# Self-driving seat for indoor sites

**Who and why**
- We run passenger services in airports and museums. Many visitors can't walk the distances, and we lack staff to push wheelchairs.
- We need a one-person seated vehicle that drives itself along a map, or is steered by its rider.
- Our own workshop builds and maintains the fleet: 60 a year.

**Rider**
- Up to 136 kg, with poor mobility; must be able to slide in from the side.
- Will step on the footrest with full weight, push up on one armrest with half of it, partly outwards, and pull on the screen with 400 N.

**Driving**
- At least 1.5 m/s on the level.
- Ramps of 6 degrees and door sills of 15 mm, fully loaded.
- 15 km a charge.
- Recharged within 12 hours by our wheelchair chargers: 24 V, 4 A, three-pin XLR plug.

**Size and mass**
- Passes straight through doorways 900 mm wide and 2,100 mm high.
- No longer than 1,200 mm, for our lifts.
- Turns round inside a 1,900 mm circle.
- No more than 120 kg without rider.

**Sensing and safety**
- Sees people and objects ahead and alongside, and the floor behind when reversing. Keeps its place on the map in a crowd.
- Rider and attendant can each stop it. It holds itself still without power.
- An attendant can push it when it is dead.

**Surroundings**
- Dry, heated buildings with hard, polished floors; daily public use.

**Service**
- The batteries come out from below with a workshop jack, without taking off seat or body.

**Cost**
- A middle-priced product. Cost matters, but not at the expense of strength or uptime. Processes and suppliers are open.

## Design

**1. What the brief asks in newtons**

- I size the drive at the limits: 120 kg plus a 136 kg rider. On 6 degrees that is 262 N of slope and about 50 N of rolling drag.
- Stepping in puts 1,334 N on the footplate. An armrest takes 667 N, about 330 N of it outwards. The screen takes 400 N at its top edge, 1.14 m above the floor.

**2. Two driven wheels behind, two free casters in front**

- A steered axle needs an extra actuator. With a 619 mm wheelbase and 45 degrees of lock, its front corner sweeps a 2.4 m circle. Driving the rear wheels in opposite directions turns the vehicle about the middle of their axle. The furthest caster tip then reaches 846 mm, a 1.69 m circle.
- The rider sits 369 mm behind the swivels, so the rear wheels carry about 60% of the weight. They need a friction coefficient near 0.2 on the ramp; driven front wheels would need about 0.3, which a polished floor may not give.
- Two rollers behind touch at 12 degrees of backward pitch, so they stay clear on the ramp.

**3. The drive**

- Each wheel is 305 mm. The ramp asks 312 N × 0.1525 m / 2 = 23.8 N·m of it.
- A 350 W, 3,000 rpm motor gives 1.11 N·m; through 27:1 at 80% that is 24 N·m at 111 rpm, or 1.77 m/s. The margin is thin at the mass limit, but the peak is 55 N·m.
- I buy a complete right-angle wheelchair gearmotor with brake, encoder and freewheel clutch. It lies lengthwise beside the batteries, on a 6 mm plate with six M8 screws.
- The wheel's centre stands 30 mm outside the 17 mm shaft's shoulder. About 750 N gives 23 N·m and 47 MPa, before the keyway.
- The brake's 2.2 N·m becomes 59 N·m at the wheel. A lever with a red grip at the tail frees each clutch for pushing.

**4. Casters that climb a sill**

- The front carries about 1,000 N. With 190 mm wheels it needs some 640 N to climb 15 mm; with 100 mm wheels, 1,020 N. The drives can push with 2 × 55 / 0.1525 = 720 N, but 640 N asks the rear tyres for a friction coefficient above 0.4. On a polished floor the vehicle may need a run-up, and once stopped in a doorway it can't back off for one. The drive wheels then climb the same edge. It bears them 66 mm ahead of their axle, which raises their load to 750 N × 619 / 553 = 840 N: each needs 840 N × 66 mm = 55 N·m, all that the drive has, and a coefficient of 0.48. Polyurethane may not grip that well there, so the drive tyres are soft, non-marking rubber on a foam core that can't go flat. Before release, their grip and drag must be measured on such floors, as the ramp leaves little room for more drag. If grip falls short, casters and drive wheels must be larger.
- If one caster blocks, 720 N × 179 mm / 52 mm puts 2.5 kN on the lower swivel bearing. Wheel load on the 42 mm trail adds about 0.4 kN. The 6004 bears 5 kN.

**5. A welded steel frame**

- A crossbar, two arms rising at 55 degrees and two rails carry everything. Crossbar and arms are 30 mm square S355 tube with 3.2 mm walls, because they also have cable holes; the rails have 2.5 mm.
- Aluminium would save mass that the limit doesn't demand, and would lose strength at its welds.
- The seat and rear frame bolt to steel bosses that stand through the body, so their screws clamp no plastic.

**6. Screen and joystick on a post, not on an armrest**

- An armrest must lift for side entry, which would flex the cables and load its hinge. A post on the right caster plate leaves the left side open and keeps the leads inside tubes.
- The price is 400 N × 1.02 m at the foot of the right arm: about 157 MPa for a pull straight across, and near 200 MPa as the screen stands, turned 20 degrees. S355 yields at 355 MPa. Pulled from the left with nobody seated, the vehicle tips: 400 N × 1.14 m = 456 N·m against 1,089 N × 0.29 m = 316 N·m. It needs a fold-out foot on that side. The post's foot has a 4 mm wall; the rest has 2 mm.
- Two 5 mm steel brackets carry the monitor, so the pull bypasses the thin case.

**7. Armrests and footplate that fold**

- Each armrest has a 12 mm steel core. Outward, 330 N × 250 mm gives about 105 MPa in its eye and 210 MPa in the 16 mm journal, hence 42CrMo4 for the pivot.
- Half a rider's weight, 0.2 m ahead of the pivot, puts 7.8 kN on the stop pin at 17 mm radius, and 9.8 kN from the palm plate's end. The pin is hardened, 8 mm.
- The 5 mm footplate has welded rims. Its hinge bears under the crossbar when down and against its front when folded.

**8. Seeing over the crowd and behind the tail**

- A scanner on a mast, 1.9 m above the floor, looks over a seated rider's head. A low one would see mostly legs.
- Four depth cameras look forward, two of them along the sides. A fifth looks down on the floor behind.

**9. Power, stopping and cooling**

- Two 12 V, 45 Ah lead-acid blocks match the chargers. Lithium would be lighter but dearer, and the mass limit allows lead.
- They hang between the drives in a tray with keyholes.
- Two stop buttons, and a contact on the drive breaker, sit in series with contactor coil, brakes and driver enable. The computer stays on.
- A fan under the seat blows on the electronics. At 60 m³/h, air takes 20 W per kelvin, so 90 W warms it by 4.5 K.

**10. Making sixty a year**

- Tubes: sawn, drilled, jig-welded, powder coated. Ends are plain saw cuts; only post and mast are bent.
- Plates, trays and brackets: laser-cut and bent, with no press tools.
- Body and caster fairings: vacuum-formed ABS. Injection tools wouldn't pay. The outer walls lean at least 3 degrees to leave the tool, and a 6 mm sheet leaves a mean body wall of 3 mm.
- Pods, neck and joystick block: printed ASA.
- Stems, sockets, axles and pivots: turned. Arm pads: foam moulded over the steel.
- Bought: gearmotors, wheels, bearings, seat, belt, cameras, scanner, monitor, joystick, computer, driver.

**11. Cables**

- Front leads run down the arms and out of the crossbar's rear wall. They are drawn in before the slit grommets close round them.
- Motor leads are 6 mm²; battery leads are 16 mm² up to the breakers.

**12. Assembly**

1. Weld and coat the chassis; draw in the camera leads.
2. Fit gearmotors, wheels, rollers and footplate.
3. Press in swivel bearings, slide on the pods, and raise the casters from below.
4. Fit power tray, levers and the electronics tray, which slides in from the side.
5. Fit screen and joystick, then lower the body over the frame.
6. Add rear frame, mast, seat plate, seat and armrests.
7. Hang the battery pack last.

**13. Service**

- For the batteries: raise the vehicle on stands, unplug, slacken four screws, draw the tray back 14 mm and lower it on a jack.
- A drive wheel comes off only with the body lifted or the gearmotor dropped. The skirt covers most of the wheel; for uptime it needs a removable panel there, which isn't in the model yet.

**14. Check against the brief**

- Rider loads: the stresses worked out here stay below yield, but the pull on the screen isn't met: it tips the empty vehicle until the fold-out foot is added. Still to be worked out are fatigue at the welds and the drive shaft's keyway, the stop pin's bending, and the step on footplate, hinge and crossbar; the whole load path, with the bought seat, is to be tested.
- Speed: met, 1.77 m/s against 1.5. Ramp: 23.8 of 24 N·m, with an estimated rolling drag; to be tested with the rubber tyres. Sill: 55 of 55 N·m at the drive wheels, and grip may be the limit; to be tested with these tyres too, fully loaded, from a standstill on a polished floor, first with the casters and then with the drive wheels against it. First a 30:1 gear must replace the 27:1, for 26.7 N·m rated, 61 peak and 1.6 m/s.
- Range: 1,080 Wh × 0.75 at an estimated 40 Wh/km gives 20 km; to be tested.
- Charging: 34 Ah at 4 A takes 8.5 hours plus the final taper; to be tested.
- Doorway: met, about 800 of 900 mm wide and 1,900 of 2,100 mm high. The screen's corner overhangs the right pod by 75 mm, so the vehicle should drive 34 mm off centre. A swinging caster reaches 470 mm from the middle line, so it mustn't turn or start reversing in a doorway; its control must prevent both.
- Length: met, 1,090 of 1,200 mm with casters swung forward. Turning circle: met, 1.69 of 1.9 m.
- Mass: estimated at 111 kg, 110 of pieces and 1 of cables; to be weighed.
- Side entry: to be tested from the left, where the belt retractor stands about 30 mm above the cushion's edge and must move lower; the post hinders the right.
- Sensing: cameras and scanner provided; coverage and crowd behaviour to be tested.
- Stopping, holding and pushing: provided; to be tested.
- Battery removal: met, from below by four screws, with seat and body in place.
- Cost: not costed; quotes are needed before release.

design.py (build123d, millimetres) builds the pieces and their assembly, and ends with product, the parts list, where each made piece names the folder of its shop programs. Its other words: bodies: what moves as one, the first standing still; joins: how the copies of a body hold; joints: a tree, each at 0 in the pose drawn; stops: copies that meet at the end of a range; rolls: how it runs on the floor; order: each copy with the way it comes from, and how far; show: about six seconds of the product at work; along: threaded on before the wire is fixed; seat: steadied by a rider; carries: the load of its use; yearly: how many are made in a year; spec: the ratings, loads, sizes and flows of such a product; drives: what moves each axis; tools: tool points with their payload; harnesses: wires and cables with their ends, holds and runs, cut to length. Part 1 of 4:

FILE: design.py
"""Self-driving seat: a rear-drive indoor vehicle for one rider. It faces -y; the rider's left is +x."""

import functools
import math
from bisect import bisect
from itertools import accumulate

from build123d import *


def sin(degrees):
    return math.sin(math.radians(degrees))


def cos(degrees):
    return math.cos(math.radians(degrees))


def tan(degrees):
    return math.tan(math.radians(degrees))


SIDES = (1, -1)  # left, right
UP = (Align.CENTER, Align.CENTER, Align.MIN)
DOWN = (Align.CENTER, Align.CENTER, Align.MAX)
CLEAR = {3: 3.4, 4: 4.5, 5: 5.5, 6: 6.6, 8: 9}  # ISO 273 medium

# Axes
WHEEL_D, WHEEL_W, TRACK, AXLE_Y = 305, 64, 540, 120
AXLE_Z = WHEEL_D / 2
SWIVEL_X, SWIVEL_Y, TRAIL = 319, -499, 42  # a fairing swings 10 clear of its arm
CASTER_D, CASTER_W = 190, 44
CASTER_Z = CASTER_D / 2
CASTER_HEADINGS = (28, -31)  # the way each wheel trails, from +x
ELBOW_X, ELBOW_Y, ELBOW_Z, ARM_LIFT = 279, 12, 718, 100
FOLD_Y, FOLD_Z, FOLD = -429, 116, 93

# Body shell
SHELL_T, SHELL_SHEET, HEM_Z = 3, 6, 45  # drawn with its mean wall, though the deck keeps nearly the whole sheet
DECK_Y, DECK_Z, DECK_SLOPE, DECK_HALF = -320, 442, 5, 184
PANEL_Y, PANEL_Z, PANEL_LEAN, PANEL_SCREW_X = -380, 160, 11.5, 93
FLANK_LEAN, FLANK_FLARE, HUMP_R = 13, 4.5, 18
TAIL_Y, TAIL_LEAN = 178, 12  # the hump's back, at the deck's front height
ARCH_HALF, ARCH_DROP, ARCH_LEAN, ARCH_R, BLEND_R = 348, 62, 3, 26, 20
ARCH_TAPER_Y, ARCH_TAPER, ARCH_END_Y, ARCH_END_LEAN = 190, 14, 380, 9
SCOOP_R, SCOOP_CENTRE, SCOOP_AXIS = 250, (480, -310, 230), (-0.22, 0.1, 1)
PANEL_HEM_Z, PANEL_HEM_HALF, CORNER_Z, SKIRT_Y = 131, 152, 236, -195
NOTCH_Z, NOTCH_HALF, TRIM_SLOPE = 212, 150, 55  # for the rear panel and the freewheel levers
TAIL_HEM_Y, TAIL_HEM_RISE = 270, 10  # the tail clears the floor until the rollers touch
WHEEL_NOTCH, WHEEL_NOTCH_R, WHEEL_NOTCH_LEAN = (136, 90), 8, 6  # length and height; its ends lean for the router

# Caster fairing: corners of the side outline (behind the axle, above the floor, radius)
FAIRING_T, FAIRING_HALF, FAIRING_R, FAIRING_DRAFT, FAIRING_HEM = 2.5, 46, 13, 6, 34
FAIRING_OUTLINE = [(-80, 0, 0), (97, 0, 0), (110, 136, 80), (46, 230, 60), (-89, 230, 20), (-131, 74, 25)]
RECESS_D, RECESS_DEPTH = 23, 9.5

# Seat: rows along its middle line (y, z, angle of the face's normal from upright, half width, thickness, rise of the bolsters)
SEAT_ROWS = [
    (-379, 547, 0, 140, 10, 0), (-374, 558, 0, 170, 32, 1), (-360, 568, 0, 196, 52, 2), (-333, 573, 0, 216, 62, 5), (-280, 570, 0, 228, 66, 16),
    (-200, 553, 0, 230, 58, 38), (-120, 528, 4, 223, 46, 52), (-62, 516, 20, 215, 46, 58), (-14, 536, 50, 207, 58, 56), (10, 590, 76, 206, 70, 52),
    (22, 665, 84, 214, 76, 46), (34, 740, 80, 220, 76, 40), (50, 805, 76, 208, 72, 31), (68, 868, 74, 174, 66, 20), (84, 918, 74, 137, 58, 10),
    (96, 944, 74, 110, 44, 4), (108, 953, 74, 88, 26, 1), (117, 954, 74, 62, 8, 0),
]
GROOVE_R = 6
UPPER_GROOVE = [(0, 724), (28, 727), (48, 744), (61, 790), (76, 865), (87, 930), (90, 947)]  # x, z
LOWER_GROOVE = [(0, 667), (35, 666), (58, 658), (68, 630), (74, 585), (79, 540)]  # x, z
CUSHION_GROOVE = [(80, -55), (78, -120), (75, -200), (71, -280), (69, -335)]  # x, y
PAN_ROWS = [(0, 380, 384, 56), (11, 408, 416, 70), (31, 430, 438, 88), (55, 434, 442, 92)]  # height, width, length, corner
PAN_V = 172

# Armrest: rows ahead of its pivot (distance, underside, top, half width, fullness)
PAD_ROWS = [(-44, -4, 30, 37, 5), (0, 0, 38, 39, 5), (110, 8, 46, 40, 5), (215, 4, 40, 38, 5), (286, -5, 24, 33, 5)]
KEEL_ROWS = [(-38, -24, 22, 28, 5), (-10, -37, 31, 30, 6), (40, -41, 32, 31, 6), (100, -37, 32, 31, 5), (190, -16, 28, 30, 4), (272, -9, 18, 26, 4)]

PAD_EDGE, KEEL_EDGE, ARM_POCKET_D, ARM_PLUG_Z = 8, 9, 52, 30
ARM_BAR_T, ARM_EYE_R, ARM_TIP, ARM_TIP_R = 12, 29, (250, 12), 9  # 330 N outward at the tip give 105 MPa in the eye and 210 in the pivot's journal
ARM_KEYS, ARM_SLOT_PLAY = [(85, 22), (130, 16), (170, 12)], 0.5  # holes that key the foam: distance, diameter
PALM, PALM_X, PALM_KEY_D, PALM_KEYS = (214, 56, 4), 142, 10, (44, 36, 5, 2)  # spreads half a rider's weight at 0.13 MPa on the foam
ARM_PIN_D, ARM_PIN_L, ARM_PIN_R, ARM_PIN_DEPTH, ARM_PIN_HOLE = 8, 40, 17, 32.5, 7.98  # half a rider's weight on the pad puts 7.8 kN on this pin
PIVOT_D, PIVOT_JOURNAL_D, PIVOT_THREAD_L, PIVOT_SCREW_R, PIVOT_SINK_D, PIVOT_FLOOR = 50, 16, 14, 16, 14, 15
THRUST_T, PIVOT_PLAY, PIVOT_SCREW_HOLE, SEAT_BOSS_X = 2, 0.06, 8.2, 226
ARM_SPRING, FOLD_SPRING = (16.3, 31.5, 0.8, 1.1), (8.2, 16, 0.9, 1.03)  # DIN 2093 C 31.5 and A 16: bore, outside, thickness, height as fitted (free: 1.85 and 1.25)
PIVOT_L = ELBOW_X - ARM_BAR_T / 2 - THRUST_T - SEAT_BOSS_X
PIVOT_JOURNAL_L = THRUST_T + ARM_BAR_T + 2 * ARM_SPRING[3]
BELT_AT, BELT_MOUTH, BELT_MOUTH_AT, BELT_LEAN = (234, -125, 500), (50, 40, 6), (26, 88, 21), 30
SEAT_SOCKET = (174, 312)  # seat switch, on the deck

# Chassis: square tubes as (size, wall, corner radius)
HEAVY, LIGHT = (30, 2.5, 4), (25, 2, 3)
STOUT = (HEAVY[0], 3.2, HEAVY[2])  # EN 10210; takes the rider's step on the footplate past the cable holes
TUBE, SLIM = HEAVY[0], LIGHT[0]
BAR_Y, BAR_Z, BAR_HALF, ARM_RISE = -404, 113, 145, 55
RAIL_X, RAIL_END_Y, FRONT_POST_Y, TIE_Z, BEARER_TOP = 118, 345, -290, 240, 280
RAIL_Y, RAIL_TOP, RAIL_OUT = BAR_Y + TUBE / 2, BAR_Z + TUBE / 2, RAIL_X + TUBE / 2
BAR_PORTS_X, ARM_PORT_L, ARM_PORT_D, VENT_D = (65, -65, 0), 174, 16, 4  # cable ways and weld vents
BEAM_V, BEAM_L = 16, 474  # along the deck
SEAT_BOLTS_V, HOOP_BOLTS_V = (50, 330), (416, 474)
BOSS_D, BOSS_H, BOSS_SPIGOT_D, BOSS_SPIGOT_L = 22, SHELL_SHEET + 1, 16, 12
PLATE_W = BOSS_H - SHELL_T  # seat plate and rear frame stand this far above the deck
RIVNUT_HOLE, RIVNUT_HEAD = 9, 1.5  # M6 rivet nut
SMALL_RIVNUT = (6, 1)  # M4 rivet nut: hole, head
GUSSET_T, GUSSET_Y = 4, -397
TAB_T, TAB_HALF, TAB_H = 6, 126, 48
SKIRT_SCREW_Y, SKIRT_SCREW_Z, SHELL_HOLE, OUTRIGGER_W = -69, 73, 8, 30
HATCH, HATCH_Y, HATCH_R, BOSS_HOLE_D = (180, 280), -130, 25, 30  # service opening under the seat plate
ROLLER_D, ROLLER_W, ROLLER_Y, ROLLER_Z, LUG_T, SLEEVE_D, SLEEVE_L = 50, 24.5, 415, 85, 6, 12, 25  # anti-tip rollers, which touch at 12 degrees of pitch

# Drive
MOTOR_PLATE_T, MOTOR_PLATE_W, MOTOR_PILOT_D = 6, 116, 30
MOTOR_X = RAIL_OUT + MOTOR_PLATE_T
MOTOR_BOLTS = [(y, z) for y in (-38, 38) for z in (-5, 33, 71)]  # from the axle
MOTOR_OFFSET, MOTOR_RISE, MOTOR_D = 46, 48, 80
SHAFT_D, HUB_L, KEY_W, KEY_L, KEY_SEAT = 17, 44, 5, 36, 5.5  # DIN 6885 A
HUB_X = TRACK / 2 - WHEEL_W / 2 + 2
CLUTCH_X, CLUTCH_Y, SPINDLE_D, SPINDLE_L, SPINDLE_IN, SPINDLE_BORE_L, LEVER_PIN_D = 20, 52, 14, 30, 8, 24, 3  # the gearbox's freewheel spindle, on its rear face
LEVER_D, LEVER_Y, LEVER_L, LEVER_R, LEVER_TURN, GRIP_D, GRIP_L = 8, 385, 75, 16, 90, 13, 50

# Pods: y runs back from the camera's face
POD_W, POD_H, POD_L, POD_WALL, POD_PLAY = 132, 42, 194, 2.5, 0.25
POD_X, POD_Y, POD_Z = 292, -562, 264
REAR_POD_X, REAR_POD_Y, REAR_POD_Z, REAR_POD_L = 264, 164, 452, 52
TAIL_BRACKET_W, TAIL_LAP, TAIL_DROP, TAIL_BEND, TAIL_REACH = 34, 6, 30, 45, 36  # a fifth camera under the mast looks down on the floor behind the tail
NOSE_L, NOSE_SCREW_X, NOSE_SCREW_Y, CAP_T, CAP_SCREW_Y = 28, 7, 38, 4, 183
VENTS, VENT_PITCH, VENT_SIZE = 7, 11, (15, 4.5)
CAMERA_W, CAMERA_H, CAMERA_L, CAMERA_SCREWS, CAMERA_TAP, CAMERA_PORT_X = 90, 25, 25, 45, 4, 35  # its M3 screws may go 3 deep
ARM_TOP, ARM_PLATE_T, ARM_PLATE_HALF, ARM_PLATE_Y = 270, 8, 56, (34, 187)
ARM_L = (ARM_TOP - BAR_Z) / sin(ARM_RISE)
SHELF_T, SHELF_L, SHELF_TIE, SHELF_TIE_TURN, REAR_GROMMET, GROMMET_HOLE = 4, 96, (-48, 83), 120, (145, 250), 20

# Casters
# One caster blocked against the drives' 720 N puts 2.9 kN on the lower swivel bearing, which bears 5 kN, and 140 MPa on the stem.
SOCKET_D, SOCKET_Z, SOCKET_L, SOCKET_BORE, SOCKET_SEAT = 50, 216, 64, 38, 41.98  # the seat is 42 N7
SWIVEL_BEARING, WHEEL_BEARING = (20, 27, 42, 12), (12, 17.1, 28, 8)  # 6004 and 6001: bore, inner ring, outside, width
FORK_T, FORK_GAP, FORK_TOP, FORK_W, FORK_EYE_R, CROWN_T, CROWN_L = 5, 58, 208, 52, 16, 8, 70
STEM_D, STEM_ROOT_R, STEM_SPIGOT_D, STEM_THREAD_L, STEM_PORT_D = 25, 0.4, 20, 17.5, 29
COLLAR_D, COLLAR_WALL, COLLAR_L, COLLAR_HOLE = 60, 3, 23, 61
BUSH_D, BUSH_FLANGE, BUSH_SPIGOT_D, BUSH_SPIGOT_L, BUSH_HOLE = 20, 1.5, 16, FAIRING_T + 0.1, 16.5

# Footplate
FOOT_HALF, FOOT_FRONT, FOOT_BACK, FOOT_TOP, FOOT_T, FOOT_R = 142, -584, -425, 71, 5, (26, 48)
RIM_T, RIM_H, RIM_TOE = 3, 28, 7
HINGE_W, HINGE_T, HINGE_FRONT, HEEL_Y, KNUCKLE_D, HINGE_BORE = 82, 4, -453, -394, 20, 8.2
FRICTION_T, WASHER = 1, (8.4, 16, 1.6)  # fibre washer; ISO 7089 M8
KNUCKLE_L = HINGE_W - 2 * HINGE_T - 2 * FRICTION_T

# Seat mounting
SEAT_PLATE_T, SEAT_PLATE_L, SEAT_PLATE_LIP, RUNNER_X, RUNNER_L, RUNNER_SCREWS = 3, 356, 26, 143, 346, 200
SEAT_V = sum(SEAT_BOLTS_V) / 2
RUNNER_W = PLATE_W + SEAT_PLATE_T + SLIM / 2
SEAT_LIP_X = RUNNER_X + SLIM / 2 + RIVNUT_HEAD
# The fan draws room air from under the seat and blows it down on the computer, and out below the hem: 60 m3/h take 90 W away at 5 K.
FAN, FAN_V, FAN_THROAT, FAN_SCREWS, GRILLE_W, GRILLE_PITCH, GRILLE_SLOTS = (120, 25), 130, 116, 105, 6, 9, 12

# Rear frame and mast
HOOP_V, HOOP_LEAN, HOOP_X, HOOP_KNEE, HOOP_SLOPE, HOOP_SLOPE_L = 446, 9, 207, 382, 36, 200
HOOP_TOP, HOOP_TOP_HALF = HOOP_KNEE + HOOP_SLOPE_L * cos(HOOP_SLOPE), HOOP_X - HOOP_SLOPE_L * sin(HOOP_SLOPE)
HOOP_FOOT, HOOP_WINDOW, HOOP_PORT_D = (448, 88, 8), (180, 52), 16
MAST_D, MAST_WALL, MAST_LOW, MAST_R = 40, 2, 125, 300
MAST_HIGH, MAST_CAP_D, MAST_CAP_T, SCANNER_PCD = 680, 80, 4, 62
MAST_BEND = DECK_SLOPE + HOOP_LEAN
FLANGE, FLANGE_SCREWS, MAST_PORT_D = (76, 48, 5), (60, 32), 18  # cable way
STOP_BOX, STOP_BOX_X, STOP_BOX_Z, STOP_GUARD, STOP_PLATE_T = (46, 45, 89), 147, 440, 15, 5
STOP_SCREWS, STOP_PORT_L, STOP_FLOOR = [(-17, 7), (17.5, 56)], 100, 3.5

# Screen post, screen and joystick
POST_D, POST_WALL, POST_R, POST_FOOT_L = 48.3, 2, 150, 36
POST_FOOT_WALL = 4  # 400 N at the screen's top edge give 60 MPa at the foot's weld, 105 in the post and near 200 at the foot of the arm below
POST_FOOT = Vector(-266, -407, ARM_TOP + ARM_PLATE_T)
POST_KICK, POST_HEADING, POST_LOW, POST_LEAN, POST_HIGH = 23, 247, 160, 6, 425
POST_WAY = Vector(sin(POST_KICK) * cos(POST_HEADING), sin(POST_KICK) * sin(POST_HEADING), cos(POST_KICK))
POST_KNEE = POST_FOOT + POST_WAY * POST_LOW
POST_TOP = POST_KNEE + Vector(0, sin(POST_LEAN), cos(POST_LEAN)) * POST_HIGH
STAY_HEADING, STAY_BASE, STAY_H = 47, 42, 68
HEAD_PLATE, NECK_PORT_D = (52, 100, 6), 22  # cable way
SCREEN_TURN, SCREEN_TILT, NECK_H, NECK_TOP, NECK_SCREWS = 20, 12, 54, (42, 170), (18, 75)
CASE_W, CASE_H, CASE_D, CASE_T, CASE_BACK = 320, 242, 42, 2, -33
NECK_Z = CASE_D / 2 + CASE_T
BRACKET_T, BRACKET_W, BRACKET_TOP_W, BRACKET_SHIFT = 5, 50, 24, 3  # steel angles from the pillars to the monitor; 400 N at its top edge give 230 MPa
MONITOR_D = CASE_D - BRACKET_T
PILLAR, PILLAR_TAP, PILLAR_DRILL, PILLAR_PROUD, PILLAR_PLAY, PILLAR_WELD = (30, 10), 15, 19, 0.15, 0.3, 3.5  # steel pillars inside the neck
MONITOR, MONITOR_BEZEL, MONITOR_GLASS, MONITOR_Y, VESA = (286, 170), (316, 198, 6), (294, 166), 20, 75
GLASS_T, GLASS_ROOM, GLASS_TAPE = 1.5, 1.2, (6, 0.8)
GLASS_BED = MONITOR_D + MONITOR_BEZEL[2] - GLASS_T - GLASS_TAPE[1]
STANDOFFS, FRONT_STOP = [(-142, -103), (142, -103)], (-112, -100)
KNOB_AT, KNOB_D, KNOB_STEM_D, KNOB_STEM_L = (15, 22, 17), 40, 16, 14
STICK_Y, STICK_Z, STICK_BLOCK, STICK_SCREWS, STICK_SEAM, STICK_SEAM_Z = 110, -98, (POST_D, 135, 56), 35, 1, -26
BANDS_Z, BAND_W, BAND_T, BAND_REACH, BAND_R = (-14, -44), 9, 0.7, 33, 6

# Electrics
BATTERY, BATTERY_Y, BATTERY_FLOOR, BATTERY_POLES = (197, 165, 156), -110, 64, (78, 58)
TRAY_T, BATTERY_SCREWS, STRAP_X, STRAP_W, STRAP_T = 2, 260, 45, 25, 1.5
KEYHOLE_D, KEYHOLE_L = 12, 14
FUSE_AT, FUSE_STUD = (BATTERY_POLES[0], 40), (16, 0, 14)
PACK_END, PACK_STOPS, PACK_STOP_W = BATTERY[1] + 3 * TRAY_T, (25, 122), 50
PACK_SOCKET, PACK_SOCKET_Z, PACK_SCREWS = (38, 48, 18), 86, [(-9.55, 26), (9.55, 26)]  # SB50, its mouth down
POWER_FRONT, POWER_BACK, POWER_TOP, POWER_SCREWS_Y, PANEL_ROW_Z = 185, 338, 225, (205, 300), 178
POWER_FLOOR = RAIL_TOP + RIVNUT_HEAD + TRAY_T
KEY_X, KEY_DEPTH, CHARGE_X, BREAKERS_X, BREAKER_W, BREAKER_STUD = -76, 28, -34, (17, 68), 44, (13, -14, -40)
XLR_FLANGE, XLR_BORE, XLR_SCREWS, XLR_HOLE, XLR_PLATE_T = (26, 31, 3.5), 24, [(9.5, 12), (-9.5, -12)], 3.2, 4  # XLR D size
ELECTRONICS_HALF, ELECTRONICS_T, BEARER_SCREW_X = 170, 3, 85
BEARERS_Y = (FRONT_POST_Y + (TUBE + SLIM) / 2, AXLE_Y - (TUBE + SLIM) / 2)
ELECTRONICS_Z = BEARER_TOP + RIVNUT_HEAD + ELECTRONICS_T
BOARD, BOARD_Y, BOARD_SCREWS, BOARD_LIFT = (140, 84, 1.6), -72, (130, 74), 12
UNITS = {  # centre, size, pitch of the M4 holes underneath
    "computer": ((0, -190), (150, 100, 50), (120, 70)),
    "driver": ((0, 28), (120, 80, 32), (100, 60)),
    "converter": ((138, -236), (50, 70, 24), (34, 0)),
    "modem": ((-138, -236), (50, 70, 22), (34, 0)),
}
MOUTHS = {"USB-A": (12.6, 5.2, 12), "USB-C": (8.6, 2.8, 7), "RJ45": (12, 7, 13), "JST XH 2": (7.4, 5.8, 5), "JST XH 4": (12.4, 5.8, 5), "JST XH 5": (14.9, 5.8, 5),
          "JST VH 2": (8, 8.6, 7), "ferrule": (6, 6, 10), "SB50": (35.7, 16.2, 15)}  # sockets: width, height, depth
FRONT, REAR, LEFT, RIGHT = (0, -1, 0), (0, 1, 0), (1, 0, 0), (-1, 0, 0)
PORTS = {  # unit, plug, face, place along the face, height
    "left camera": ("computer", "USB-A", FRONT, 50, 22), "right camera": ("computer", "USB-A", FRONT, -50, 22), "screen": ("computer", "USB-C", FRONT, -15, 22),
    "left rear camera": ("computer", "USB-A", LEFT, -14, 33), "sensor": ("computer", "USB-A", LEFT, 6, 33), "12 V": ("computer", "JST VH 2", LEFT, 14, 12),
    "sound": ("computer", "JST XH 2", LEFT, 38, 14), "scanner": ("computer", "RJ45", RIGHT, -14, 33), "right rear camera": ("computer", "USB-A", RIGHT, 12, 33),
    "network": ("computer", "USB-A", RIGHT, 36, 20), "host": ("computer", "JST XH 4", REAR, 20, 36), "modem": ("modem", "USB-C", REAR, 0, 11),
    "B+": ("driver", "ferrule", REAR, -24, 18), "B-": ("driver", "ferrule", REAR, -44, 18), "ground": ("driver", "ferrule", REAR, 44, 18),
    "left M+": ("driver", "ferrule", LEFT, 14, 20), "left M-": ("driver", "ferrule", LEFT, 24, 20), "left encoder": ("driver", "JST XH 5", LEFT, -10, 20),
    "right M+": ("driver", "ferrule", RIGHT, 14, 20), "right M-": ("driver", "ferrule", RIGHT, 24, 20), "right encoder": ("driver", "JST XH 5", RIGHT, -10, 20),
    "command": ("driver", "JST XH 5", FRONT, -20, 22), "tail camera": ("computer", "USB-A", RIGHT, 36, 33),
}
TRAY_TIES = {"front": (92, -125), "middle": (98, -20), "rear": (76, 72), "camera": (126, -95), "hoop": (146, -10), "fore": (143, -120), "motor": (160, -85)}  # bridges, on each side
TIE_MOUNT_H = 5
BOARD_PLUGS = {  # pins, middle on the board, turn
    "J1": ("VH", 2, 58, 22, 90), "J2": ("VH", 3, 58, -22, 90), "J3": ("VH", 5, -58, 17, 270), "J4": ("XH", 5, -58, -4, 270), "J5": ("XH", 2, 58, -7, 90), "J6": ("XH", 2, -58, -18, 270),
    "J7": ("XH", 4, 58, 7, 90), "J8": ("XH", 4, -42, -34, 0), "J9": ("XH", 6, -20, -34, 0), "J10": ("XH", 2, 32, 34, 0), "J11": ("XH", 4, 20, -34, 0), "J12": ("XH", 5, -20, 28, 0),
    "J14": ("XH", 2, 46, -34, 0),
}
CONTACTOR_AT, CONTACTOR_SCREWS, SPEAKER_AT, SPEAKER_SCREWS, IMU_SCREWS = (-10, 215), 68, (66, 225), 46, 46
CONTACTOR_D, CONTACTOR_STUD, SPEAKER_SIZE = 54, (14, 0, 58), (56, 56, 26)
DIODE_AT, DIODE_SCREWS, DIODE_STUD, RESISTOR_AT, RESISTOR_SCREWS, RESISTOR_TAB = (-10, 266), 52, (14, 0, 16), (-62, 290), [(9.15, 9.9), (-9.15, -9.9)], (24, 0, 7)
LINK_PITCH, LINK_W, LINK_T, PANEL_EAR = BREAKERS_X[1] - BREAKERS_X[0] - 2 * BREAKER_STUD[0], 14, 1.5, 18

# Frames of reference
DECK = Pos(0, DECK_Y, DECK_Z) * Rot(-DECK_SLOPE, 0, 0)
HOOP = DECK * Pos(0, HOOP_V, PLATE_W + HOOP_FOOT[2]) * Rot(-HOOP_LEAN, 0, 0)
MAST_FOOT = HOOP * Pos(0, 0, HOOP_TOP + SLIM / 2 + 2 * FLANGE[2])
MAST_TOP = MAST_FOOT * Pos(0, -MAST_R, MAST_LOW) * Rot(MAST_BEND, 0, 0) * Pos(0, MAST_R, MAST_HIGH)
STOP = HOOP * Pos(STOP_BOX_X, SLIM / 2 + STOP_PLATE_T, STOP_BOX_Z)
POST = Pos(POST_TOP) * Rot(-POST_LEAN, 0, 0)
HEAD = POST * Rot(0, 0, SCREEN_TURN)
NECK_FACE = Rot(0, -SCREEN_TILT, 0) * Pos(CASE_BACK + NECK_Z, 0, NECK_H)
CASE = HEAD * NECK_FACE * Plane((-NECK_Z, 0, CASE_H / 2), (0, 1, 0), (1, 0, 0)).location
STICK = POST * Pos(0, STICK_Y, STICK_Z)
PANEL = Pos(0, PANEL_Y, PANEL_Z) * Rot(90 - PANEL_LEAN, 0, 0)
REAR_PANEL = Plane((0, POWER_BACK, PANEL_ROW_Z), (1, 0, 0), (0, 1, 0)).location


def deck_z(y, below=0):
    return DECK_Z - (y - DECK_Y) * tan(DECK_SLOPE) - below / cos(DECK_SLOPE)


# Sawn tubes: section, length on the centre line, (mitre, bevel) at the start and at the end
SQUARE = (0, 0)
CUTS = {
    "crossbar": (STOUT, 2 * BAR_HALF, (0, ARM_RISE / 2), (0, -ARM_RISE / 2)),
    "rising_arm": (STOUT, ARM_L, (0, ARM_RISE / 2), (0, ARM_RISE - 90)),
    "rail": (HEAVY, RAIL_END_Y - RAIL_Y, SQUARE, SQUARE),
    "cross_member": (HEAVY, 2 * RAIL_X - TUBE, SQUARE, SQUARE),
    "front_post": (HEAVY, deck_z(FRONT_POST_Y, SHELL_T + TUBE) - RAIL_TOP, SQUARE, (0, -DECK_SLOPE)),
    "rear_post": (HEAVY, deck_z(AXLE_Y, SHELL_T + TUBE) - RAIL_TOP, SQUARE, (0, -DECK_SLOPE)),
    "seat_beam": (HEAVY, BEAM_L, SQUARE, SQUARE),
    "bearer": (LIGHT, 2 * RAIL_OUT - 10, SQUARE, SQUARE),
    "seat_runner": (LIGHT, RUNNER_L, SQUARE, SQUARE),
    "left_upright": (LIGHT, HOOP_KNEE, (HOOP_LEAN, 0), (0, -HOOP_SLOPE / 2)),
    "right_upright": (LIGHT, HOOP_KNEE, (-HOOP_LEAN, 0), (0, -HOOP_SLOPE / 2)),
    "left_shoulder": (LIGHT, HOOP_SLOPE_L, (0, HOOP_SLOPE / 2), (0, HOOP_SLOPE / 2 - 45)),
    "right_shoulder": (LIGHT, HOOP_SLOPE_L, (0, HOOP_SLOPE / 2), (0, HOOP_SLOPE / 2 - 45)),
    "top_bar": (LIGHT, 2 * HOOP_TOP_HALF, (0, 45 - HOOP_SLOPE / 2), (0, HOOP_SLOPE / 2 - 45)),
}
CUTS["right_rising_arm"] = CUTS["rising_arm"]

# ---------------------------------------------------------------- features


def hole(at, way, d, depth):
    with Locations(Plane(at, z_dir=way)):
        Cylinder(d / 2, depth, align=UP, mode=Mode.SUBTRACT)


def boss(at, way, d, height):
    with Locations(Plane(at, z_dir=way)):
        Cylinder(d / 2, height, align=UP)


def block(xs, ys, zs, mode=Mode.ADD):
    with Locations((sum(xs) / 2, sum(ys) / 2, sum(zs) / 2)):
        Box(abs(xs[1] - xs[0]), abs(ys[1] - ys[0]), abs(zs[1] - zs[0]), mode=mode)


def grid(dx, dy, centre=(0, 0)):
    """The corners of a screw pattern; two places if one pitch is 0."""
    return sorted({(centre[0] + i * dx / 2, centre[1] + j * dy / 2) for i in SIDES for j in SIDES})


def outline(corners):
    """A face through corners (x, y) or (x, y, radius)."""
    points = [c[:2] for c in corners]
    clockwise = sum(a[0] * b[1] - a[1] * b[0] for a, b in zip(points, points[1:] + points[:1])) < 0
    with BuildSketch(mode=Mode.PRIVATE) as face:
        Polygon(*(points[::-1] if clockwise else points), align=None)
        for x, y, r in (c for c in corners if len(c) == 3):
            fillet(face.vertices().sort_by_distance((x, y, 0))[0], r)
    return face.sketch


def folded(middle, t, r):
    """The section of bent sheet along its middle line: r inside each bend, r + t outside."""
    points = [Vector(p) for p in middle]
    ways = [(b - a).normalized() for a, b in zip(points, points[1:])]
    sides = {1: [], -1: []}
    for p, a, b in zip(points, ways[:1] + ways, ways + ways[-1:]):
        across, turn = Vector(-a.Y - b.Y, a.X + b.X) * (t / 2 / (1 + a.dot(b))), a.cross(b).Z
        for s in SIDES:
            q = p + across * s
            sides[s].append((q.X, q.Y, r if s * turn > 0 else r + t) if abs(turn) > 1e-6 else (q.X, q.Y))
    return outline(sides[-1] + sides[1][::-1])


def link(a, ra, b, rb):
    """Two circles and the tangents between them."""
    a, b = Vector(a), Vector(b)
    spread = math.degrees(math.acos((ra - rb) / (b - a).length))
    up, down = ((b - a).normalized().rotate(Axis.Z, s * spread) for s in SIDES)
    with BuildSketch(mode=Mode.PRIVATE) as face:
        Polygon(a + down * ra, b + down * rb, b + up * rb, a + up * ra, align=None)
        for centre, r in ((a, ra), (b, rb)):
            with Locations(centre):
                Circle(r)
    return face.sketch


def turned(profile):
    """A solid of revolution about z through (diameter, z)."""
    with BuildPart(mode=Mode.PRIVATE) as piece:
        with BuildSketch(Plane.XZ):
            add(outline([(d / 2, z) for d, z in profile]))
        revolve(axis=Axis.Z)
    return piece.part


def ring(bore, d, length, edge=0):
    with BuildPart(mode=Mode.PRIVATE) as piece:
        Cylinder(d / 2, length, align=UP)
        if edge:
            chamfer(piece.edges().filter_by(GeomType.CIRCLE), edge)
        Cylinder(bore / 2, length, align=UP, mode=Mode.SUBTRACT)
    return piece.part


def sawn(name):
    """A square tube of the cut list, along x from 0."""
    (size, wall, r), length, start, end = CUTS[name]
    with BuildPart(mode=Mode.PRIVATE) as tube:
        with BuildSketch(Plane.YZ.offset(-size)):
            RectangleRounded(size, size, r)
            RectangleRounded(size - 2 * wall, size - 2 * wall, r - wall, mode=Mode.SUBTRACT)
        extrude(amount=length + 2 * size)
        for x, (mitre, bevel), keep in ((0, start, Keep.TOP), (length, end, Keep.BOTTOM)):
            split(bisect_by=Plane((x, 0, 0), z_dir=(1, -tan(mitre), -tan(bevel))), keep=keep)
    return tube.part


def other_hand(part):
    with BuildPart() as piece:
        add(part)
        mirror(about=Plane.YZ, mode=Mode.REPLACE)
    return piece.part


# ---------------------------------------------------------------- sculpted bodies


def evenly(rows, steps, count):
    """Rows at even steps, on curves that pass through the given ones and never overshoot them."""
    rates = [[(v - u) / h for u, v in zip(a, b)] for a, b, h in zip(rows, rows[1:], steps)]
    slopes = [rates[0], *([2 * p * q / (p + q) if p * q > 0 else 0 for p, q in zip(a, b)] for a, b in zip(rates, rates[1:])), rates[-1]]
    out = []
    for i in range(count):
        s, k = i * sum(steps) / (count - 1), 0
        while k < len(steps) - 1 and s > steps[k]:
            s, k = s - steps[k], k + 1
        t, h = s / steps[k], steps[k]
        out.append([(1 + 2 * t) * (1 - t) ** 2 * a + t * (1 - t) ** 2 * h * p + t * t * (3 - 2 * t) * b + t * t * (t - 1) * h * q
                    for a, b, p, q in zip(rows[k], rows[k + 1], slopes[k], slopes[k + 1])])
    return out


def facing(point, heading, lean):
    """A wall through the point. Its outward normal heads so many degrees from +x, and rises by the lean."""
    return Plane(point, z_dir=(cos(lean) * cos(heading), cos(lean) * sin(heading), sin(lean)))


def both(point, heading, lean):
    x, y, z = point
    return [facing((x, y, z), heading, lean), facing((-x, y, z), 180 - heading, lean)]


def off_floor(edge):
    return edge.bounding_box().max.Z > 1


@functools.cache
def shell_form(inset=0):
    """The body as a solid on the floor: a hump under the seat, blended into the wheel arches. With the wall as inset it is the forming tool."""
    deck = facing((0, DECK_Y, DECK_Z), 90, 90 - DECK_SLOPE)
    hump_walls = [deck, facing((0, PANEL_Y, PANEL_Z), -90, PANEL_LEAN), facing((0, TAIL_Y, DECK_Z), 90, TAIL_LEAN),
                  *both((DECK_HALF, DECK_Y, DECK_Z), -FLANK_FLARE, FLANK_LEAN)]
    arch_walls = [deck.offset(-ARCH_DROP), facing((0, SCOOP_CENTRE[1] + 20, SCOOP_CENTRE[2]), -90, 6), facing((0, ARCH_END_Y, HEM_Z), 90, ARCH_END_LEAN),
                  *both((ARCH_HALF, 0, HEM_Z), 0, ARCH_LEAN), *both((ARCH_HALF, ARCH_TAPER_Y, HEM_Z), ARCH_TAPER, ARCH_LEAN)]
    with BuildPart(mode=Mode.PRIVATE) as arches:
        Box(1000, 1000, 500, align=UP)
        for wall in arch_walls:
            split(bisect_by=wall.offset(-inset), keep=Keep.BOTTOM)
        for s in SIDES:
            with Locations(Plane((s * SCOOP_CENTRE[0], *SCOOP_CENTRE[1:]), x_dir=(s, 0, -SCOOP_AXIS[0]), z_dir=(s * SCOOP_AXIS[0], *SCOOP_AXIS[1:]))):
                Cylinder(SCOOP_R + inset, 800, mode=Mode.SUBTRACT)
        fillet(arches.edges().filter_by(off_floor), ARCH_R - inset)
    with BuildPart(mode=Mode.PRIVATE) as form:
        Box(1000, 1000, 500, align=UP)
        for wall in hump_walls:
            split(bisect_by=wall.offset(-inset), keep=Keep.BOTTOM)
        fillet(form.edges().filter_by(off_floor), HUMP_R - inset)
        skins = (form.part.shell(), arches.part.shell())
        add(arches.part)
        valley = [e for e in form.edges().filter_by(off_floor) if all(skin.distance_to(e @ 0.5) < 0.01 for skin in skins)]
        fillet(valley, BLEND_R + inset)
    return form.part


@functools.cache
def fairing_form(inset=0):
    """Half a fairing as a solid, running on past its seam and its hem. x lies behind the axle, y is the height."""
    corners = [Vector(u, z) for u, z, _ in FAIRING_OUTLINE]
    with BuildPart(mode=Mode.PRIVATE) as form:
        block((-300, 300), (-300, 300), (-10, FAIRING_HALF - inset))
        for a, b in zip(corners, corners[1:] + corners[:1]):
            heading = math.degrees(math.atan2(a.X - b.X, b.Y - a.Y))
            split(bisect_by=facing(a, heading, FAIRING_DRAFT).offset(-inset), keep=Keep.BOTTOM)
        for u, z, r in FAIRING_OUTLINE:
            fillet(form.edges().sort_by_distance((u, z, FAIRING_HALF / 2))[0], (r or 18) - inset)
        fillet(form.faces().sort_by(Axis.Z)[-1].edges(), FAIRING_R - inset)
        with Locations((0, CASTER_Z, FAIRING_HALF - RECESS_DEPTH - inset)):
            Cone(RECESS_D / 2 + inset * tan(40), RECESS_D / 2 + inset * tan(40) + 20 * tan(10), 20, align=UP, mode=Mode.SUBTRACT)
        floor, mouth = form.edges(Select.LAST).filter_by(GeomType.CIRCLE).sort_by(Axis.Z)
        fillet(mouth, 3.5 - inset)
        fillet(form.edges().filter_by(GeomType.CIRCLE).sort_by_distance(floor @ 0.5)[0], 1 + inset)
    return form.part


def seat_section(y, z, angle, half, thick, rise):
    """A dished outline across the seat: the face in the middle, a bolster at each side, the shell behind."""
    depth = thick + rise
    widest = (1, rise - 0.42 * depth)
    face = [widest, (0.95, rise - 0.12 * depth), (0.82, rise), (0.58, 0.42 * rise), (0.3, 0.06 * rise), (0, 0)]
    back = [widest, (0.96, rise - 0.75 * depth), (0.84, 0.07 * depth - thick), (0.58, -thick), (0.3, -thick), (0, -thick)]
    normal, edges = Vector(0, -sin(angle), cos(angle)), []
    for side, way in ((face, 1), (back, -1)):
        across = side + [(-f, w) for f, w in side[-2::-1]]
        points = [Vector(way * f * half, y, z) + normal * w for f, w in across]
        seams = [(normal * k - Vector(0.08, 0, 0)) * (way * depth / 3) for k in (1, -1)]
        edges.append(Edge.make_spline(points, seams, parameters=[0, 1, 2.3, 4.2, 6.2, 8.2, 10.2, 12.2, 14.1, 15.4, 16.4], scale=False))
    return Wire(edges)


def arm_section(x, low, high, half, power):
    """A full oval across the armrest, leaning in from the mould's parting at z = 0."""
    y, r, edges = (low + high) / 2, (high - low) / 2, []
    lean = min(tan(2) * half, 0.6 * r)
    turns = [k * 0.45 for k in range(401)]
    rise = [sin(t) ** (2 / power) if 0 < k < 400 else 0 for k, t in enumerate(turns)]
    for reach in (half, -half):
        fine = [Vector(x, y + (r - lean * f) * math.copysign(abs(cos(t)) ** (2 / power), cos(t)), reach * f) for t, f in zip(turns, rise)]
        run = [0, *accumulate((b - a).length for a, b in zip(fine, fine[1:]))]
        spots = [(bisect(run, s := run[-1] * k / 12) - 1, s) for k in range(1, 12)]
        points = [fine[0], *(fine[i] + (fine[i + 1] - fine[i]) * ((s - run[i]) / (run[i + 1] - run[i])) for i, s in spots), fine[-1]]
        ways = [Vector(0, -lean, way * reach).normalized() * (run[-1] / 12) for way in (1, -1)]
        edges.append(Edge.make_spline(points, ways, parameters=list(range(13)), scale=False))
    return Wire(edges)


def arm_loft(rows, edge):
    """A smooth solid through the rows, its flat ends rounded by the edge radius."""
    def end(row, way):
        x, low, high, half, power = row
        return [(x + way * edge * (1 - cos(a)), low + edge * (1 - sin(a)), high - edge * (1 - sin(a)), half - edge * (1 - sin(a)), power) for a in (15, 40, 65, 90)]
    rows = end(rows[0], 1) + rows[1:-1] + end(rows[-1], -1)[::-1]
    steps = [math.dist(a[:3], b[:3]) ** 0.6 for a, b in zip(rows, rows[1:])]
    return Solid.make_loft([arm_section(*row) for row in evenly(rows, steps, 28)])


@functools.cache
def seat_form():
    """Cushion and backrest in one flowing piece, with their moulded grooves."""
    steps = [math.dist((*a[:2], a[3] / 2), (*b[:2], b[3] / 2)) ** 0.7 for a, b in zip(SEAT_ROWS, SEAT_ROWS[1:])]
    bucket = Solid.make_loft([seat_section(*row) for row in evenly(SEAT_ROWS, steps, 36)])

    def on_face(origin, way):
        point, normal = min(bucket.find_intersection_points(Axis(origin, way)), key=lambda hit: (hit[0] - Vector(origin)).length)
        return point + normal

    upper = [on_face((x, -100, z), (0, 1, 0)) for x, z in UPPER_GROOVE]
    lower = [on_face((x, -50, z), (0, 1, 0)) for x, z in LOWER_GROOVE] + [on_face((x, y, 600), (0, 0, -1)) for x, y in CUSHION_GROOVE]
    with BuildPart(mode=Mode.PRIVATE) as form:
        add(bucket)
        for half, out in ((upper + [upper[-1] + (2, 12, 18)], (0, -1, 0.3)), (lower + [lower[-1] + (-1, -45, 0)], (0, -1, 1))):
            path = Edge.make_spline([Vector(-p.X, p.Y, p.Z) for p in half[:0:-1]] + half)
            stations = [Plane(path @ (k / 60), x_dir=(path % (k / 60)).cross(Vector(out)).cross(path % (k / 60)), z_dir=path % (k / 60)) for k in range(61)]
            add(Solid.make_loft([Wire.make_circle(GROOVE_R, station) for station in stations]), mode=Mode.SUBTRACT)
    return form.part


# ---------------------------------------------------------------- chassis


def make_crossbar():
    with BuildPart() as bar:
        add(sawn("crossbar"))
        for x in BAR_PORTS_X:
            hole((BAR_HALF + x, 0, 0), (0, 1, 0), GROMMET_HOLE, TUBE)
    return bar.part


def make_rising_arm():
    with BuildPart() as arm:
        add(sawn("rising_arm"))
        hole((ARM_PORT_L, 0, 0), FRONT, ARM_PORT_D, TUBE)  # the camera's cable leaves through the front wall, inside the pod
    return arm.part


def make_right_rising_arm():
    """Carries the screen post as well as its caster, so its rear wall stays whole."""
    with BuildPart() as arm:
        add(make_rising_arm())
        mirror(about=Plane.XZ, mode=Mode.REPLACE)
    return arm.part


def make_arm_gusset():
    def root(z):
        return BAR_HALF + (z - BAR_Z) / tan(ARM_RISE) + TUBE / 2 / sin(ARM_RISE), z

    with BuildPart() as gusset:
        with BuildSketch():
            add(outline([root(140), (root(140)[0] + 6, 140), (262, 218, 30), (root(ARM_TOP)[0] + 6, ARM_TOP), root(ARM_TOP)]))
        extrude(amount=GUSSET_T / 2, both=True)
    return gusset.part


def make_caster_plate():
    """Carries the caster socket, the pod and, on the right, the screen post."""
    with BuildPart() as plate:
        with BuildSketch():
            with Locations((0, sum(ARM_PLATE_Y) / 2)):
                RectangleRounded(2 * ARM_PLATE_HALF, ARM_PLATE_Y[1] - ARM_PLATE_Y[0], 2)
            with Locations((SWIVEL_X - POD_X, SWIVEL_Y - POD_Y)):
                Circle(SOCKET_D / 2 + 0.1, mode=Mode.SUBTRACT)
            with Locations((BAR_HALF + ARM_L * cos(ARM_RISE) + 3 - POD_X, BAR_Y - POD_Y)):
                Circle(12.5, mode=Mode.SUBTRACT)  # cable way from the arm to the post
        extrude(amount=ARM_PLATE_T / 2, both=True)
        with Locations(*grid(2 * NOSE_SCREW_X, 0, (0, NOSE_SCREW_Y))):
            Hole(1.5)  # M3
    return plate.part


def make_caster_socket():
    seat, depth = SOCKET_SEAT, SWIVEL_BEARING[3]
    with BuildPart() as body:
        add(ring(SOCKET_BORE, SOCKET_D, SOCKET_L, 0.5))
        hole((0, 0, 0), (0, 0, 1), seat, depth)
        hole((0, 0, SOCKET_L), (0, 0, -1), seat, depth)
        mouths = body.edges().filter_by(GeomType.CIRCLE).filter_by(lambda e: abs(2 * e.radius - seat) < 0.01).sort_by(Axis.Z)
        chamfer([mouths[0], mouths[-1]], 0.5)
    return body.part


def make_rail():
    with BuildPart() as rail:
        add(sawn("rail"))
        for s, y in zip(SIDES, POWER_SCREWS_Y):
            hole((y - RAIL_Y, 0, 0), (0, 0, 1), RIVNUT_HOLE, TUBE)
            hole((BATTERY_Y + s * BATTERY_SCREWS / 2 - RAIL_Y, 0, 0), (0, 0, -1), RIVNUT_HOLE, TUBE)
    return rail.part


def vented(name):
    with BuildPart() as tube:
        add(sawn(name))
        hole((2 * TUBE, 0, 0), (0, 0, 1), VENT_D, TUBE)
    return tube.part


def make_front_post():
    return vented("front_post")


def make_rear_post():
    return vented("rear_post")


def make_cross_member():
    with BuildPart() as member:
        add(sawn("cross_member"))
        for s in SIDES:
            hole((RAIL_X - TUBE / 2 + s * IMU_SCREWS / 2, 0, 0), (0, 0, 1), SMALL_RIVNUT[0], TUBE)  # for the inertial sensor; weld vents in the lower member
    return member.part


def make_seat_beam():
    with BuildPart() as beam:
        add(sawn("seat_beam"))
        for v in SEAT_BOLTS_V + HOOP_BOLTS_V:
            hole((v - BEAM_V, 0, 0), (0, 0, 1), BOSS_SPIGOT_D, TUBE)
    return beam.part


BOSS_PROFILE = [(BOSS_SPIGOT_D - 1.2, BOSS_SPIGOT_L), (BOSS_SPIGOT_D - 0.2, BOSS_SPIGOT_L - 0.5), (BOSS_SPIGOT_D - 0.2, 0), (BOSS_D, 0), (BOSS_D, -BOSS_H)]


def make_deck_boss():
    """Stands through the shell, so that the seat's and rear frame's screws clamp steel."""
    with BuildPart() as stud:
        add(turned([(0, BOSS_SPIGOT_L), *BOSS_PROFILE, (0, -BOSS_H)]))
        Hole(4)  # M8
    return stud.part


def make_bearer():
    with BuildPart() as bearer:
        add(sawn("bearer"))
        for s in SIDES:
            hole((CUTS["bearer"][1] / 2 + s * BEARER_SCREW_X, 0, 0), (0, 0, 1), RIVNUT_HOLE, SLIM)
    return bearer.part


def make_motor_plate():
    low, high = BAR_Z - 10 - AXLE_Z, TIE_Z + 10 - AXLE_Z
    with BuildPart() as plate:
        with BuildSketch():
            with Locations((0, (low + high) / 2)):
                RectangleRounded(MOTOR_PLATE_W, high - low, 8)
            Circle(MOTOR_PILOT_D / 2 + 0.15, mode=Mode.SUBTRACT)
            with Locations(*MOTOR_BOLTS):
                Circle(CLEAR[8] / 2, mode=Mode.SUBTRACT)
        extrude(amount=MOTOR_PLATE_T)
    return plate.part


def make_roller_lug():
    with BuildPart() as lug:
        with BuildSketch():
            knee = (RAIL_END_Y - 10 - ROLLER_Y, BAR_Z - 8 - ROLLER_Z)
            add(link(knee, 19, (0, 0), 13))
            add(link(knee, 19, (knee[0] - 70, BAR_Z - ROLLER_Z), 10))
        extrude(amount=LUG_T / 2, both=True)
        Hole(WASHER[0] / 2)
    return lug.part


def make_panel_tab():
    foot = (RAIL_TOP - PANEL_Z + (SHELL_T + TAB_T) * sin(PANEL_LEAN)) / cos(PANEL_LEAN)
    with BuildPart() as tab:
        with BuildSketch():
            with Locations((0, foot + TAB_H / 2)):
                RectangleRounded(2 * TAB_HALF, TAB_H, 2)
        extrude(amount=TAB_T)
        with GridLocations(2 * PANEL_SCREW_X, 0, 2, 1):
            Hole(3)  # M6
    return tab.part


def skirt_x(z, inset=0):
    return ARCH_HALF - (z - HEM_Z) * tan(ARCH_LEAN) - inset / cos(ARCH_LEAN)


def make_outrigger():
    middle, toe = SHELL_T + TAB_T / 2, SKIRT_SCREW_Z - 14
    with BuildPart() as outrigger:
        with BuildSketch(Plane.XZ):
            add(folded([(RAIL_OUT, BAR_Z), (skirt_x(BAR_Z, middle), BAR_Z), (skirt_x(toe, middle), toe)], TAB_T, TAB_T + 1))
        extrude(amount=OUTRIGGER_W / 2, both=True)
        hole((skirt_x(SKIRT_SCREW_Z), 0, SKIRT_SCREW_Z), (-cos(ARCH_LEAN), 0, -sin(ARCH_LEAN)), 6, 12)  # M6
    return outrigger.part


LEVER_START = AXLE_Y + CLUTCH_Y + SPINDLE_L - SPINDLE_BORE_L
LEVER_LINE = [Vector(), Vector(0, 0, LEVER_Y - LEVER_START), Vector(0, LEVER_L, LEVER_Y - LEVER_START)]


def make_freewheel_lever():
    """Runs from the gearbox out through the rear panel. Upright it drives; turned outward, the wheel is free to be pushed, with or without power."""
    with BuildPart() as lever:
        with BuildLine() as path:
            FilletPolyline(*LEVER_LINE, radius=LEVER_R)
        with BuildSketch():
            Circle(LEVER_D / 2)
        sweep(path=path.line)
        chamfer(lever.faces().filter_by(GeomType.PLANE).edges(), 0.5)
        hole((0, -LEVER_D, SPINDLE_BORE_L / 2), REAR, LEVER_PIN_D, 2 * LEVER_D)
    return lever.part


def make_roller_sleeve():
    return ring(*RINGS["roller_sleeve"])


def make_roller():
    return ring(*RINGS["roller"])


# ---------------------------------------------------------------- casters


def make_fork_crown():
    with BuildPart() as crown:
        Box(CROWN_L, FORK_GAP, CROWN_T, align=DOWN)
        Hole(STEM_SPIGOT_D / 2 + 0.1)
    return crown.part


def make_fork_collar():
    """Stands on the crown, clear round the socket: it shields the lower bearing and keeps the fairing upright."""
    return ring(COLLAR_D - 2 * COLLAR_WALL, COLLAR_D, COLLAR_L)


def make_fork_cheek():
    """Its origin lies on the floor under the stem; the wheel trails toward +x."""
    shoulder = FORK_TOP - 25
    with BuildPart() as cheek:
        with BuildSketch():
            with BuildLine():
                front, back = (TRAIL - FORK_EYE_R * cos(36), CASTER_Z - FORK_EYE_R * sin(36)), (TRAIL + FORK_EYE_R * cos(22), CASTER_Z + FORK_EYE_R * sin(22))
                Polyline(back, (FORK_W / 2, shoulder), (FORK_W / 2, FORK_TOP), (-FORK_W / 2, FORK_TOP), (-FORK_W / 2, shoulder), front)
                ThreePointArc(front, (TRAIL, CASTER_Z - FORK_EYE_R), back)
            make_face()
            with Locations((TRAIL, CASTER_Z)):
                Circle(WHEEL_BEARING[0] / 2 + 0.1, mode=Mode.SUBTRACT)
        extrude(amount=FORK_T / 2, both=True)
    return cheek.part


def threaded_end(d, pitch, shoulder, length):
    """From the tip of a male thread down to its shoulder, with chamfer and relief."""
    root = round(d - 1.5 * pitch, 1)
    return [(root, shoulder + length), (d, shoulder + length - (d - root) / 2), (d, shoulder + 3), (root, shoulder + 3), (root, shoulder)]


STEM_SEAT = SOCKET_Z - FORK_TOP
STEM_NECK = STEM_SEAT + SOCKET_L - 0.5
STEM_PROFILE = [*threaded_end(10, 1.5, STEM_NECK, STEM_THREAD_L), (SWIVEL_BEARING[0] - 1, STEM_NECK), (SWIVEL_BEARING[0], STEM_NECK - 0.5), (SWIVEL_BEARING[0], STEM_SEAT),
                (STEM_D, STEM_SEAT), (STEM_D, 0), (STEM_SPIGOT_D, 0), (STEM_SPIGOT_D, -CROWN_T - 2), (STEM_SPIGOT_D - 2, -CROWN_T - 3)]


def make_stem():
    with BuildPart() as stem:
        add(turned([(0, STEM_PROFILE[0][1]), *STEM_PROFILE, (0, STEM_PROFILE[-1][1])]))
        fillet(stem.edges().sort_by_distance((0, SWIVEL_BEARING[0] / 2, STEM_SEAT))[0], STEM_ROOT_R)
    return stem.part


RINGS = {  # turned sleeves: bore, outside, length, chamfer
    "stem_spacer": (SWIVEL_BEARING[0] + 0.5, STEM_D, SOCKET_L - 2 * SWIVEL_BEARING[3], 0.3),
    "hub_spacer": (12.2, 16, CASTER_W - 2 * WHEEL_BEARING[3], 0.3),
    "side_spacer": (12.2, 16, (FORK_GAP - CASTER_W) / 2, 0.3),
    "knuckle": (HINGE_BORE, KNUCKLE_D, KNUCKLE_L, 0.5),
    "stem_washer": (10.5, 24, 4, 0.3),
    "roller": (SLEEVE_D + 0.5, ROLLER_D, ROLLER_W, 2),
    "roller_sleeve": (8.2, SLEEVE_D, SLEEVE_L, 0.3),
}
AXLE_D, AXLE_L, AXLE_TAP, AXLE_DRILL = WHEEL_BEARING[0] - 0.02, FORK_GAP + 2 * FORK_T - 0.6, 15, 19


def make_stem_spacer():
    return ring(*RINGS["stem_spacer"])


def make_stem_washer():
    return ring(*RINGS["stem_washer"])


def make_hub_spacer():
    return ring(*RINGS["hub_spacer"])


def make_side_spacer():
    return ring(*RINGS["side_spacer"])


def make_caster_axle():
    with BuildPart() as axle:
        Cylinder(AXLE_D / 2, AXLE_L, align=UP)
        chamfer(axle.edges().filter_by(GeomType.CIRCLE), 0.5)
        for z, way in ((0, 1), (AXLE_L, -1)):
            hole((0, 0, z), (0, 0, way), 6, AXLE_TAP)  # M6
            hole((0, 0, z), (0, 0, way), 5, AXLE_DRILL)
    return axle.part


BUSH_PROFILE = [(BUSH_SPIGOT_D - 0.6, BUSH_SPIGOT_L), (BUSH_SPIGOT_D, BUSH_SPIGOT_L - 0.3), (BUSH_SPIGOT_D, 0), (BUSH_D, 0), (BUSH_D, -BUSH_FLANGE)]


def make_fairing_bush():
    """Takes the axle screw's force past the plastic, onto the fork."""
    with BuildPart() as bush:
        add(turned([(0, BUSH_SPIGOT_L), *BUSH_PROFILE, (0, -BUSH_FLANGE)]))
        Hole(CLEAR[6] / 2)
    return bush.part

@functools.cache
def make_near_fairing():
    with BuildPart() as fairing:
        add(fairing_form())
        add(fairing_form(FAIRING_T), mode=Mode.SUBTRACT)
        split(bisect_by=Plane.XY)  # two drafted halves with a bonded seam
        split(bisect_by=Plane((0, FAIRING_HEM, 0), z_dir=(0, 1, 0)))
        hole((0, CASTER_Z, 0), (0, 0, 1), BUSH_HOLE, FAIRING_HALF)
        hole((-TRAIL, FORK_TOP, 0), (0, 1, 0), COLLAR_HOLE, COLLAR_L)  # closes round the fork's collar
    return fairing.part


def make_far_fairing():
    return other_hand(make_near_fairing())


# ---------------------------------------------------------------- footplate


def make_knuckle():
    return ring(*RINGS["knuckle"])


def make_footplate():
    with BuildPart() as plate:
        with BuildSketch():
            depth = FOOT_FRONT - FOOT_BACK
            add(outline([(-FOOT_HALF, depth, FOOT_R[0]), (FOOT_HALF, depth, FOOT_R[0]), (FOOT_HALF, 0, FOOT_R[1]), (-FOOT_HALF, 0, FOOT_R[1])]))
        extrude(amount=-FOOT_T)
    return plate.part


def make_left_rim():
    toe, side = FOOT_FRONT - FOOT_BACK + FOOT_R[0], FOOT_HALF - RIM_T / 2
    with BuildPart() as rim:
        with BuildSketch():
            add(folded([(HINGE_W / 2, -RIM_T / 2), (side, -RIM_T / 2), (side, toe)], RIM_T, FOOT_R[1] - RIM_T))
        extrude(amount=RIM_H)
        with BuildSketch(Plane.YZ):
            add(outline([(toe, RIM_TOE), (-FOOT_R[1] - 12, RIM_H), (toe, RIM_H)]))
        extrude(amount=FOOT_HALF, mode=Mode.SUBTRACT)
    return rim.part


def make_right_rim():
    return other_hand(make_left_rim())


def make_foot_hinge():
    """Its origin is the pivot. The heels bear under the crossbar; folded up, its top edges meet the crossbar's front."""
    half, front, heel = (HINGE_W - HINGE_T) / 2, HINGE_FRONT - FOLD_Y, HEEL_Y - FOLD_Y
    sole, under, eye = FOOT_TOP - FOLD_Z, BAR_Z - TUBE / 2 - FOLD_Z, KNUCKLE_D / 2 - 0.5
    with BuildPart() as hinge:
        with BuildSketch():
            add(folded([(-half, heel), (-half, front + HINGE_T / 2), (half, front + HINGE_T / 2), (half, heel)], HINGE_T, HINGE_T))
        extrude(amount=60, both=True)
        with BuildSketch(Plane.YZ):
            add(outline([(front - 1, sole), (eye, sole), (heel, sole + 12, 3), (heel, under), (eye, under, 2), (eye, eye, eye), (front - 1, eye)]))
        extrude(amount=HINGE_W, both=True, mode=Mode.INTERSECT)
        hole((-HINGE_W, 0, 0), (1, 0, 0), HINGE_BORE, 2 * HINGE_W)
    return hinge.part


# ---------------------------------------------------------------- camera pods


def pod_section(inset=0):
    with BuildSketch(mode=Mode.PRIVATE) as section:
        SlotOverall(POD_W - 2 * inset, POD_H - 2 * inset)
    return section.sketch


def across_pod(y):
    return Plane((0, y, 0), (1, 0, 0), (0, 1, 0))


def make_camera_nose():
    floor = POD_WALL - POD_H / 2
    with BuildPart() as nose:
        extrude(across_pod(0) * pod_section(), NOSE_L)
        chamfer(nose.faces().sort_by(Axis.Y)[0].edges(), 3)
        with BuildSketch(across_pod(NOSE_L)):  # spigot
            add(pod_section(POD_WALL + POD_PLAY))
            add(pod_section(2 * POD_WALL), mode=Mode.SUBTRACT)
        extrude(amount=5)
        chamfer(nose.faces().sort_by(Axis.Y)[-1].outer_wire().edges(), 0.6)
        with BuildSketch(Plane.XY.offset(floor + POD_PLAY)):  # lug under the caster plate
            add(outline([(-13, NOSE_L), (13, NOSE_L), (13, NOSE_SCREW_Y + 6, 6), (-13, NOSE_SCREW_Y + 6, 6)]))
        extrude(amount=ARM_TOP - POD_Z - floor - POD_PLAY)
        with BuildSketch(across_pod(0)):
            SlotOverall(CAMERA_W + 0.6, CAMERA_H + 0.6)
        extrude(amount=CAMERA_L, mode=Mode.SUBTRACT)
        with BuildSketch():
            with Locations((0, NOSE_L / 2)), GridLocations(VENT_PITCH, 0, VENTS, 1):
                SlotOverall(*VENT_SIZE, rotation=90)
        extrude(amount=POD_H, mode=Mode.SUBTRACT)
        for s in SIDES:
            hole((s * CAMERA_SCREWS / 2, CAMERA_L, 0), (0, 1, 0), CLEAR[3], 5)
            hole((s * NOSE_SCREW_X, NOSE_SCREW_Y, floor), (0, 0, 1), 3.3, POD_H)
            block((s * CAMERA_PORT_X - 7, s * CAMERA_PORT_X + 7), (CAMERA_L, NOSE_L), (-4.5, 4.5), Mode.SUBTRACT)
    return nose.part


def pod_sleeve(post):
    """Slides over the caster plate from the front; its slots for the frame are open to the rear."""
    with BuildPart() as sleeve:
        with BuildSketch(across_pod(NOSE_L)):
            add(pod_section())
            add(pod_section(POD_WALL), mode=Mode.SUBTRACT)
        extrude(amount=POD_L - NOSE_L - CAP_T)
        swivel = (SWIVEL_X - POD_X, SWIVEL_Y - POD_Y, 0)
        hole(swivel, (0, 0, 1), STEM_PORT_D, POD_H)
        with BuildSketch():
            with Locations((swivel[0], POD_L)):
                SlotCenterToCenter(2 * (POD_L - swivel[1]), SOCKET_D + 2, rotation=90)  # for the caster socket
        extrude(amount=-POD_H, mode=Mode.SUBTRACT)
        block((-POD_W, -14), (BAR_Y - TUBE / 2 - 3.5 - POD_Y, POD_L), (-POD_H, -2), Mode.SUBTRACT)
        if post:
            with BuildSketch(Plane.XY.offset(13)):
                with Locations((-POST_FOOT.X - POD_X - 1, POST_FOOT.Y - POD_Y + 24)):
                    SlotOverall(118, 61, rotation=90)
            extrude(amount=POD_H, mode=Mode.SUBTRACT)
        for x, y in (*grid(2 * NOSE_SCREW_X, 0, (0, NOSE_SCREW_Y)), (-NOSE_SCREW_X, CAP_SCREW_Y)):
            hole((x, y, 0), (0, 0, -1), CLEAR[3], POD_H)
    return sleeve.part


def make_left_pod():
    return pod_sleeve(post=False)


def make_right_pod():
    return other_hand(pod_sleeve(post=True))


def make_pod_cap():
    floor = POD_WALL + POD_PLAY - POD_H / 2
    with BuildPart() as cap:
        extrude(across_pod(POD_L - CAP_T) * pod_section(), CAP_T)
        chamfer(cap.faces().sort_by(Axis.Y)[-1].edges(), 2.5)
        extrude(across_pod(POD_L - CAP_T) * pod_section(POD_WALL + POD_PLAY), -2)
        chamfer(cap.faces().sort_by(Axis.Y)[0].edges(), 0.5)
        block((-NOSE_SCREW_X - 5, NOSE_SCREW_X + 5), (CAP_SCREW_Y - 5, POD_L - CAP_T), (floor, floor + 12))
        for s in SIDES:  # one hole serves the left pod, the other the right
            hole((s * NOSE_SCREW_X, CAP_SCREW_Y, floor), (0, 0, 1), 2.3, 12)
    return cap.part
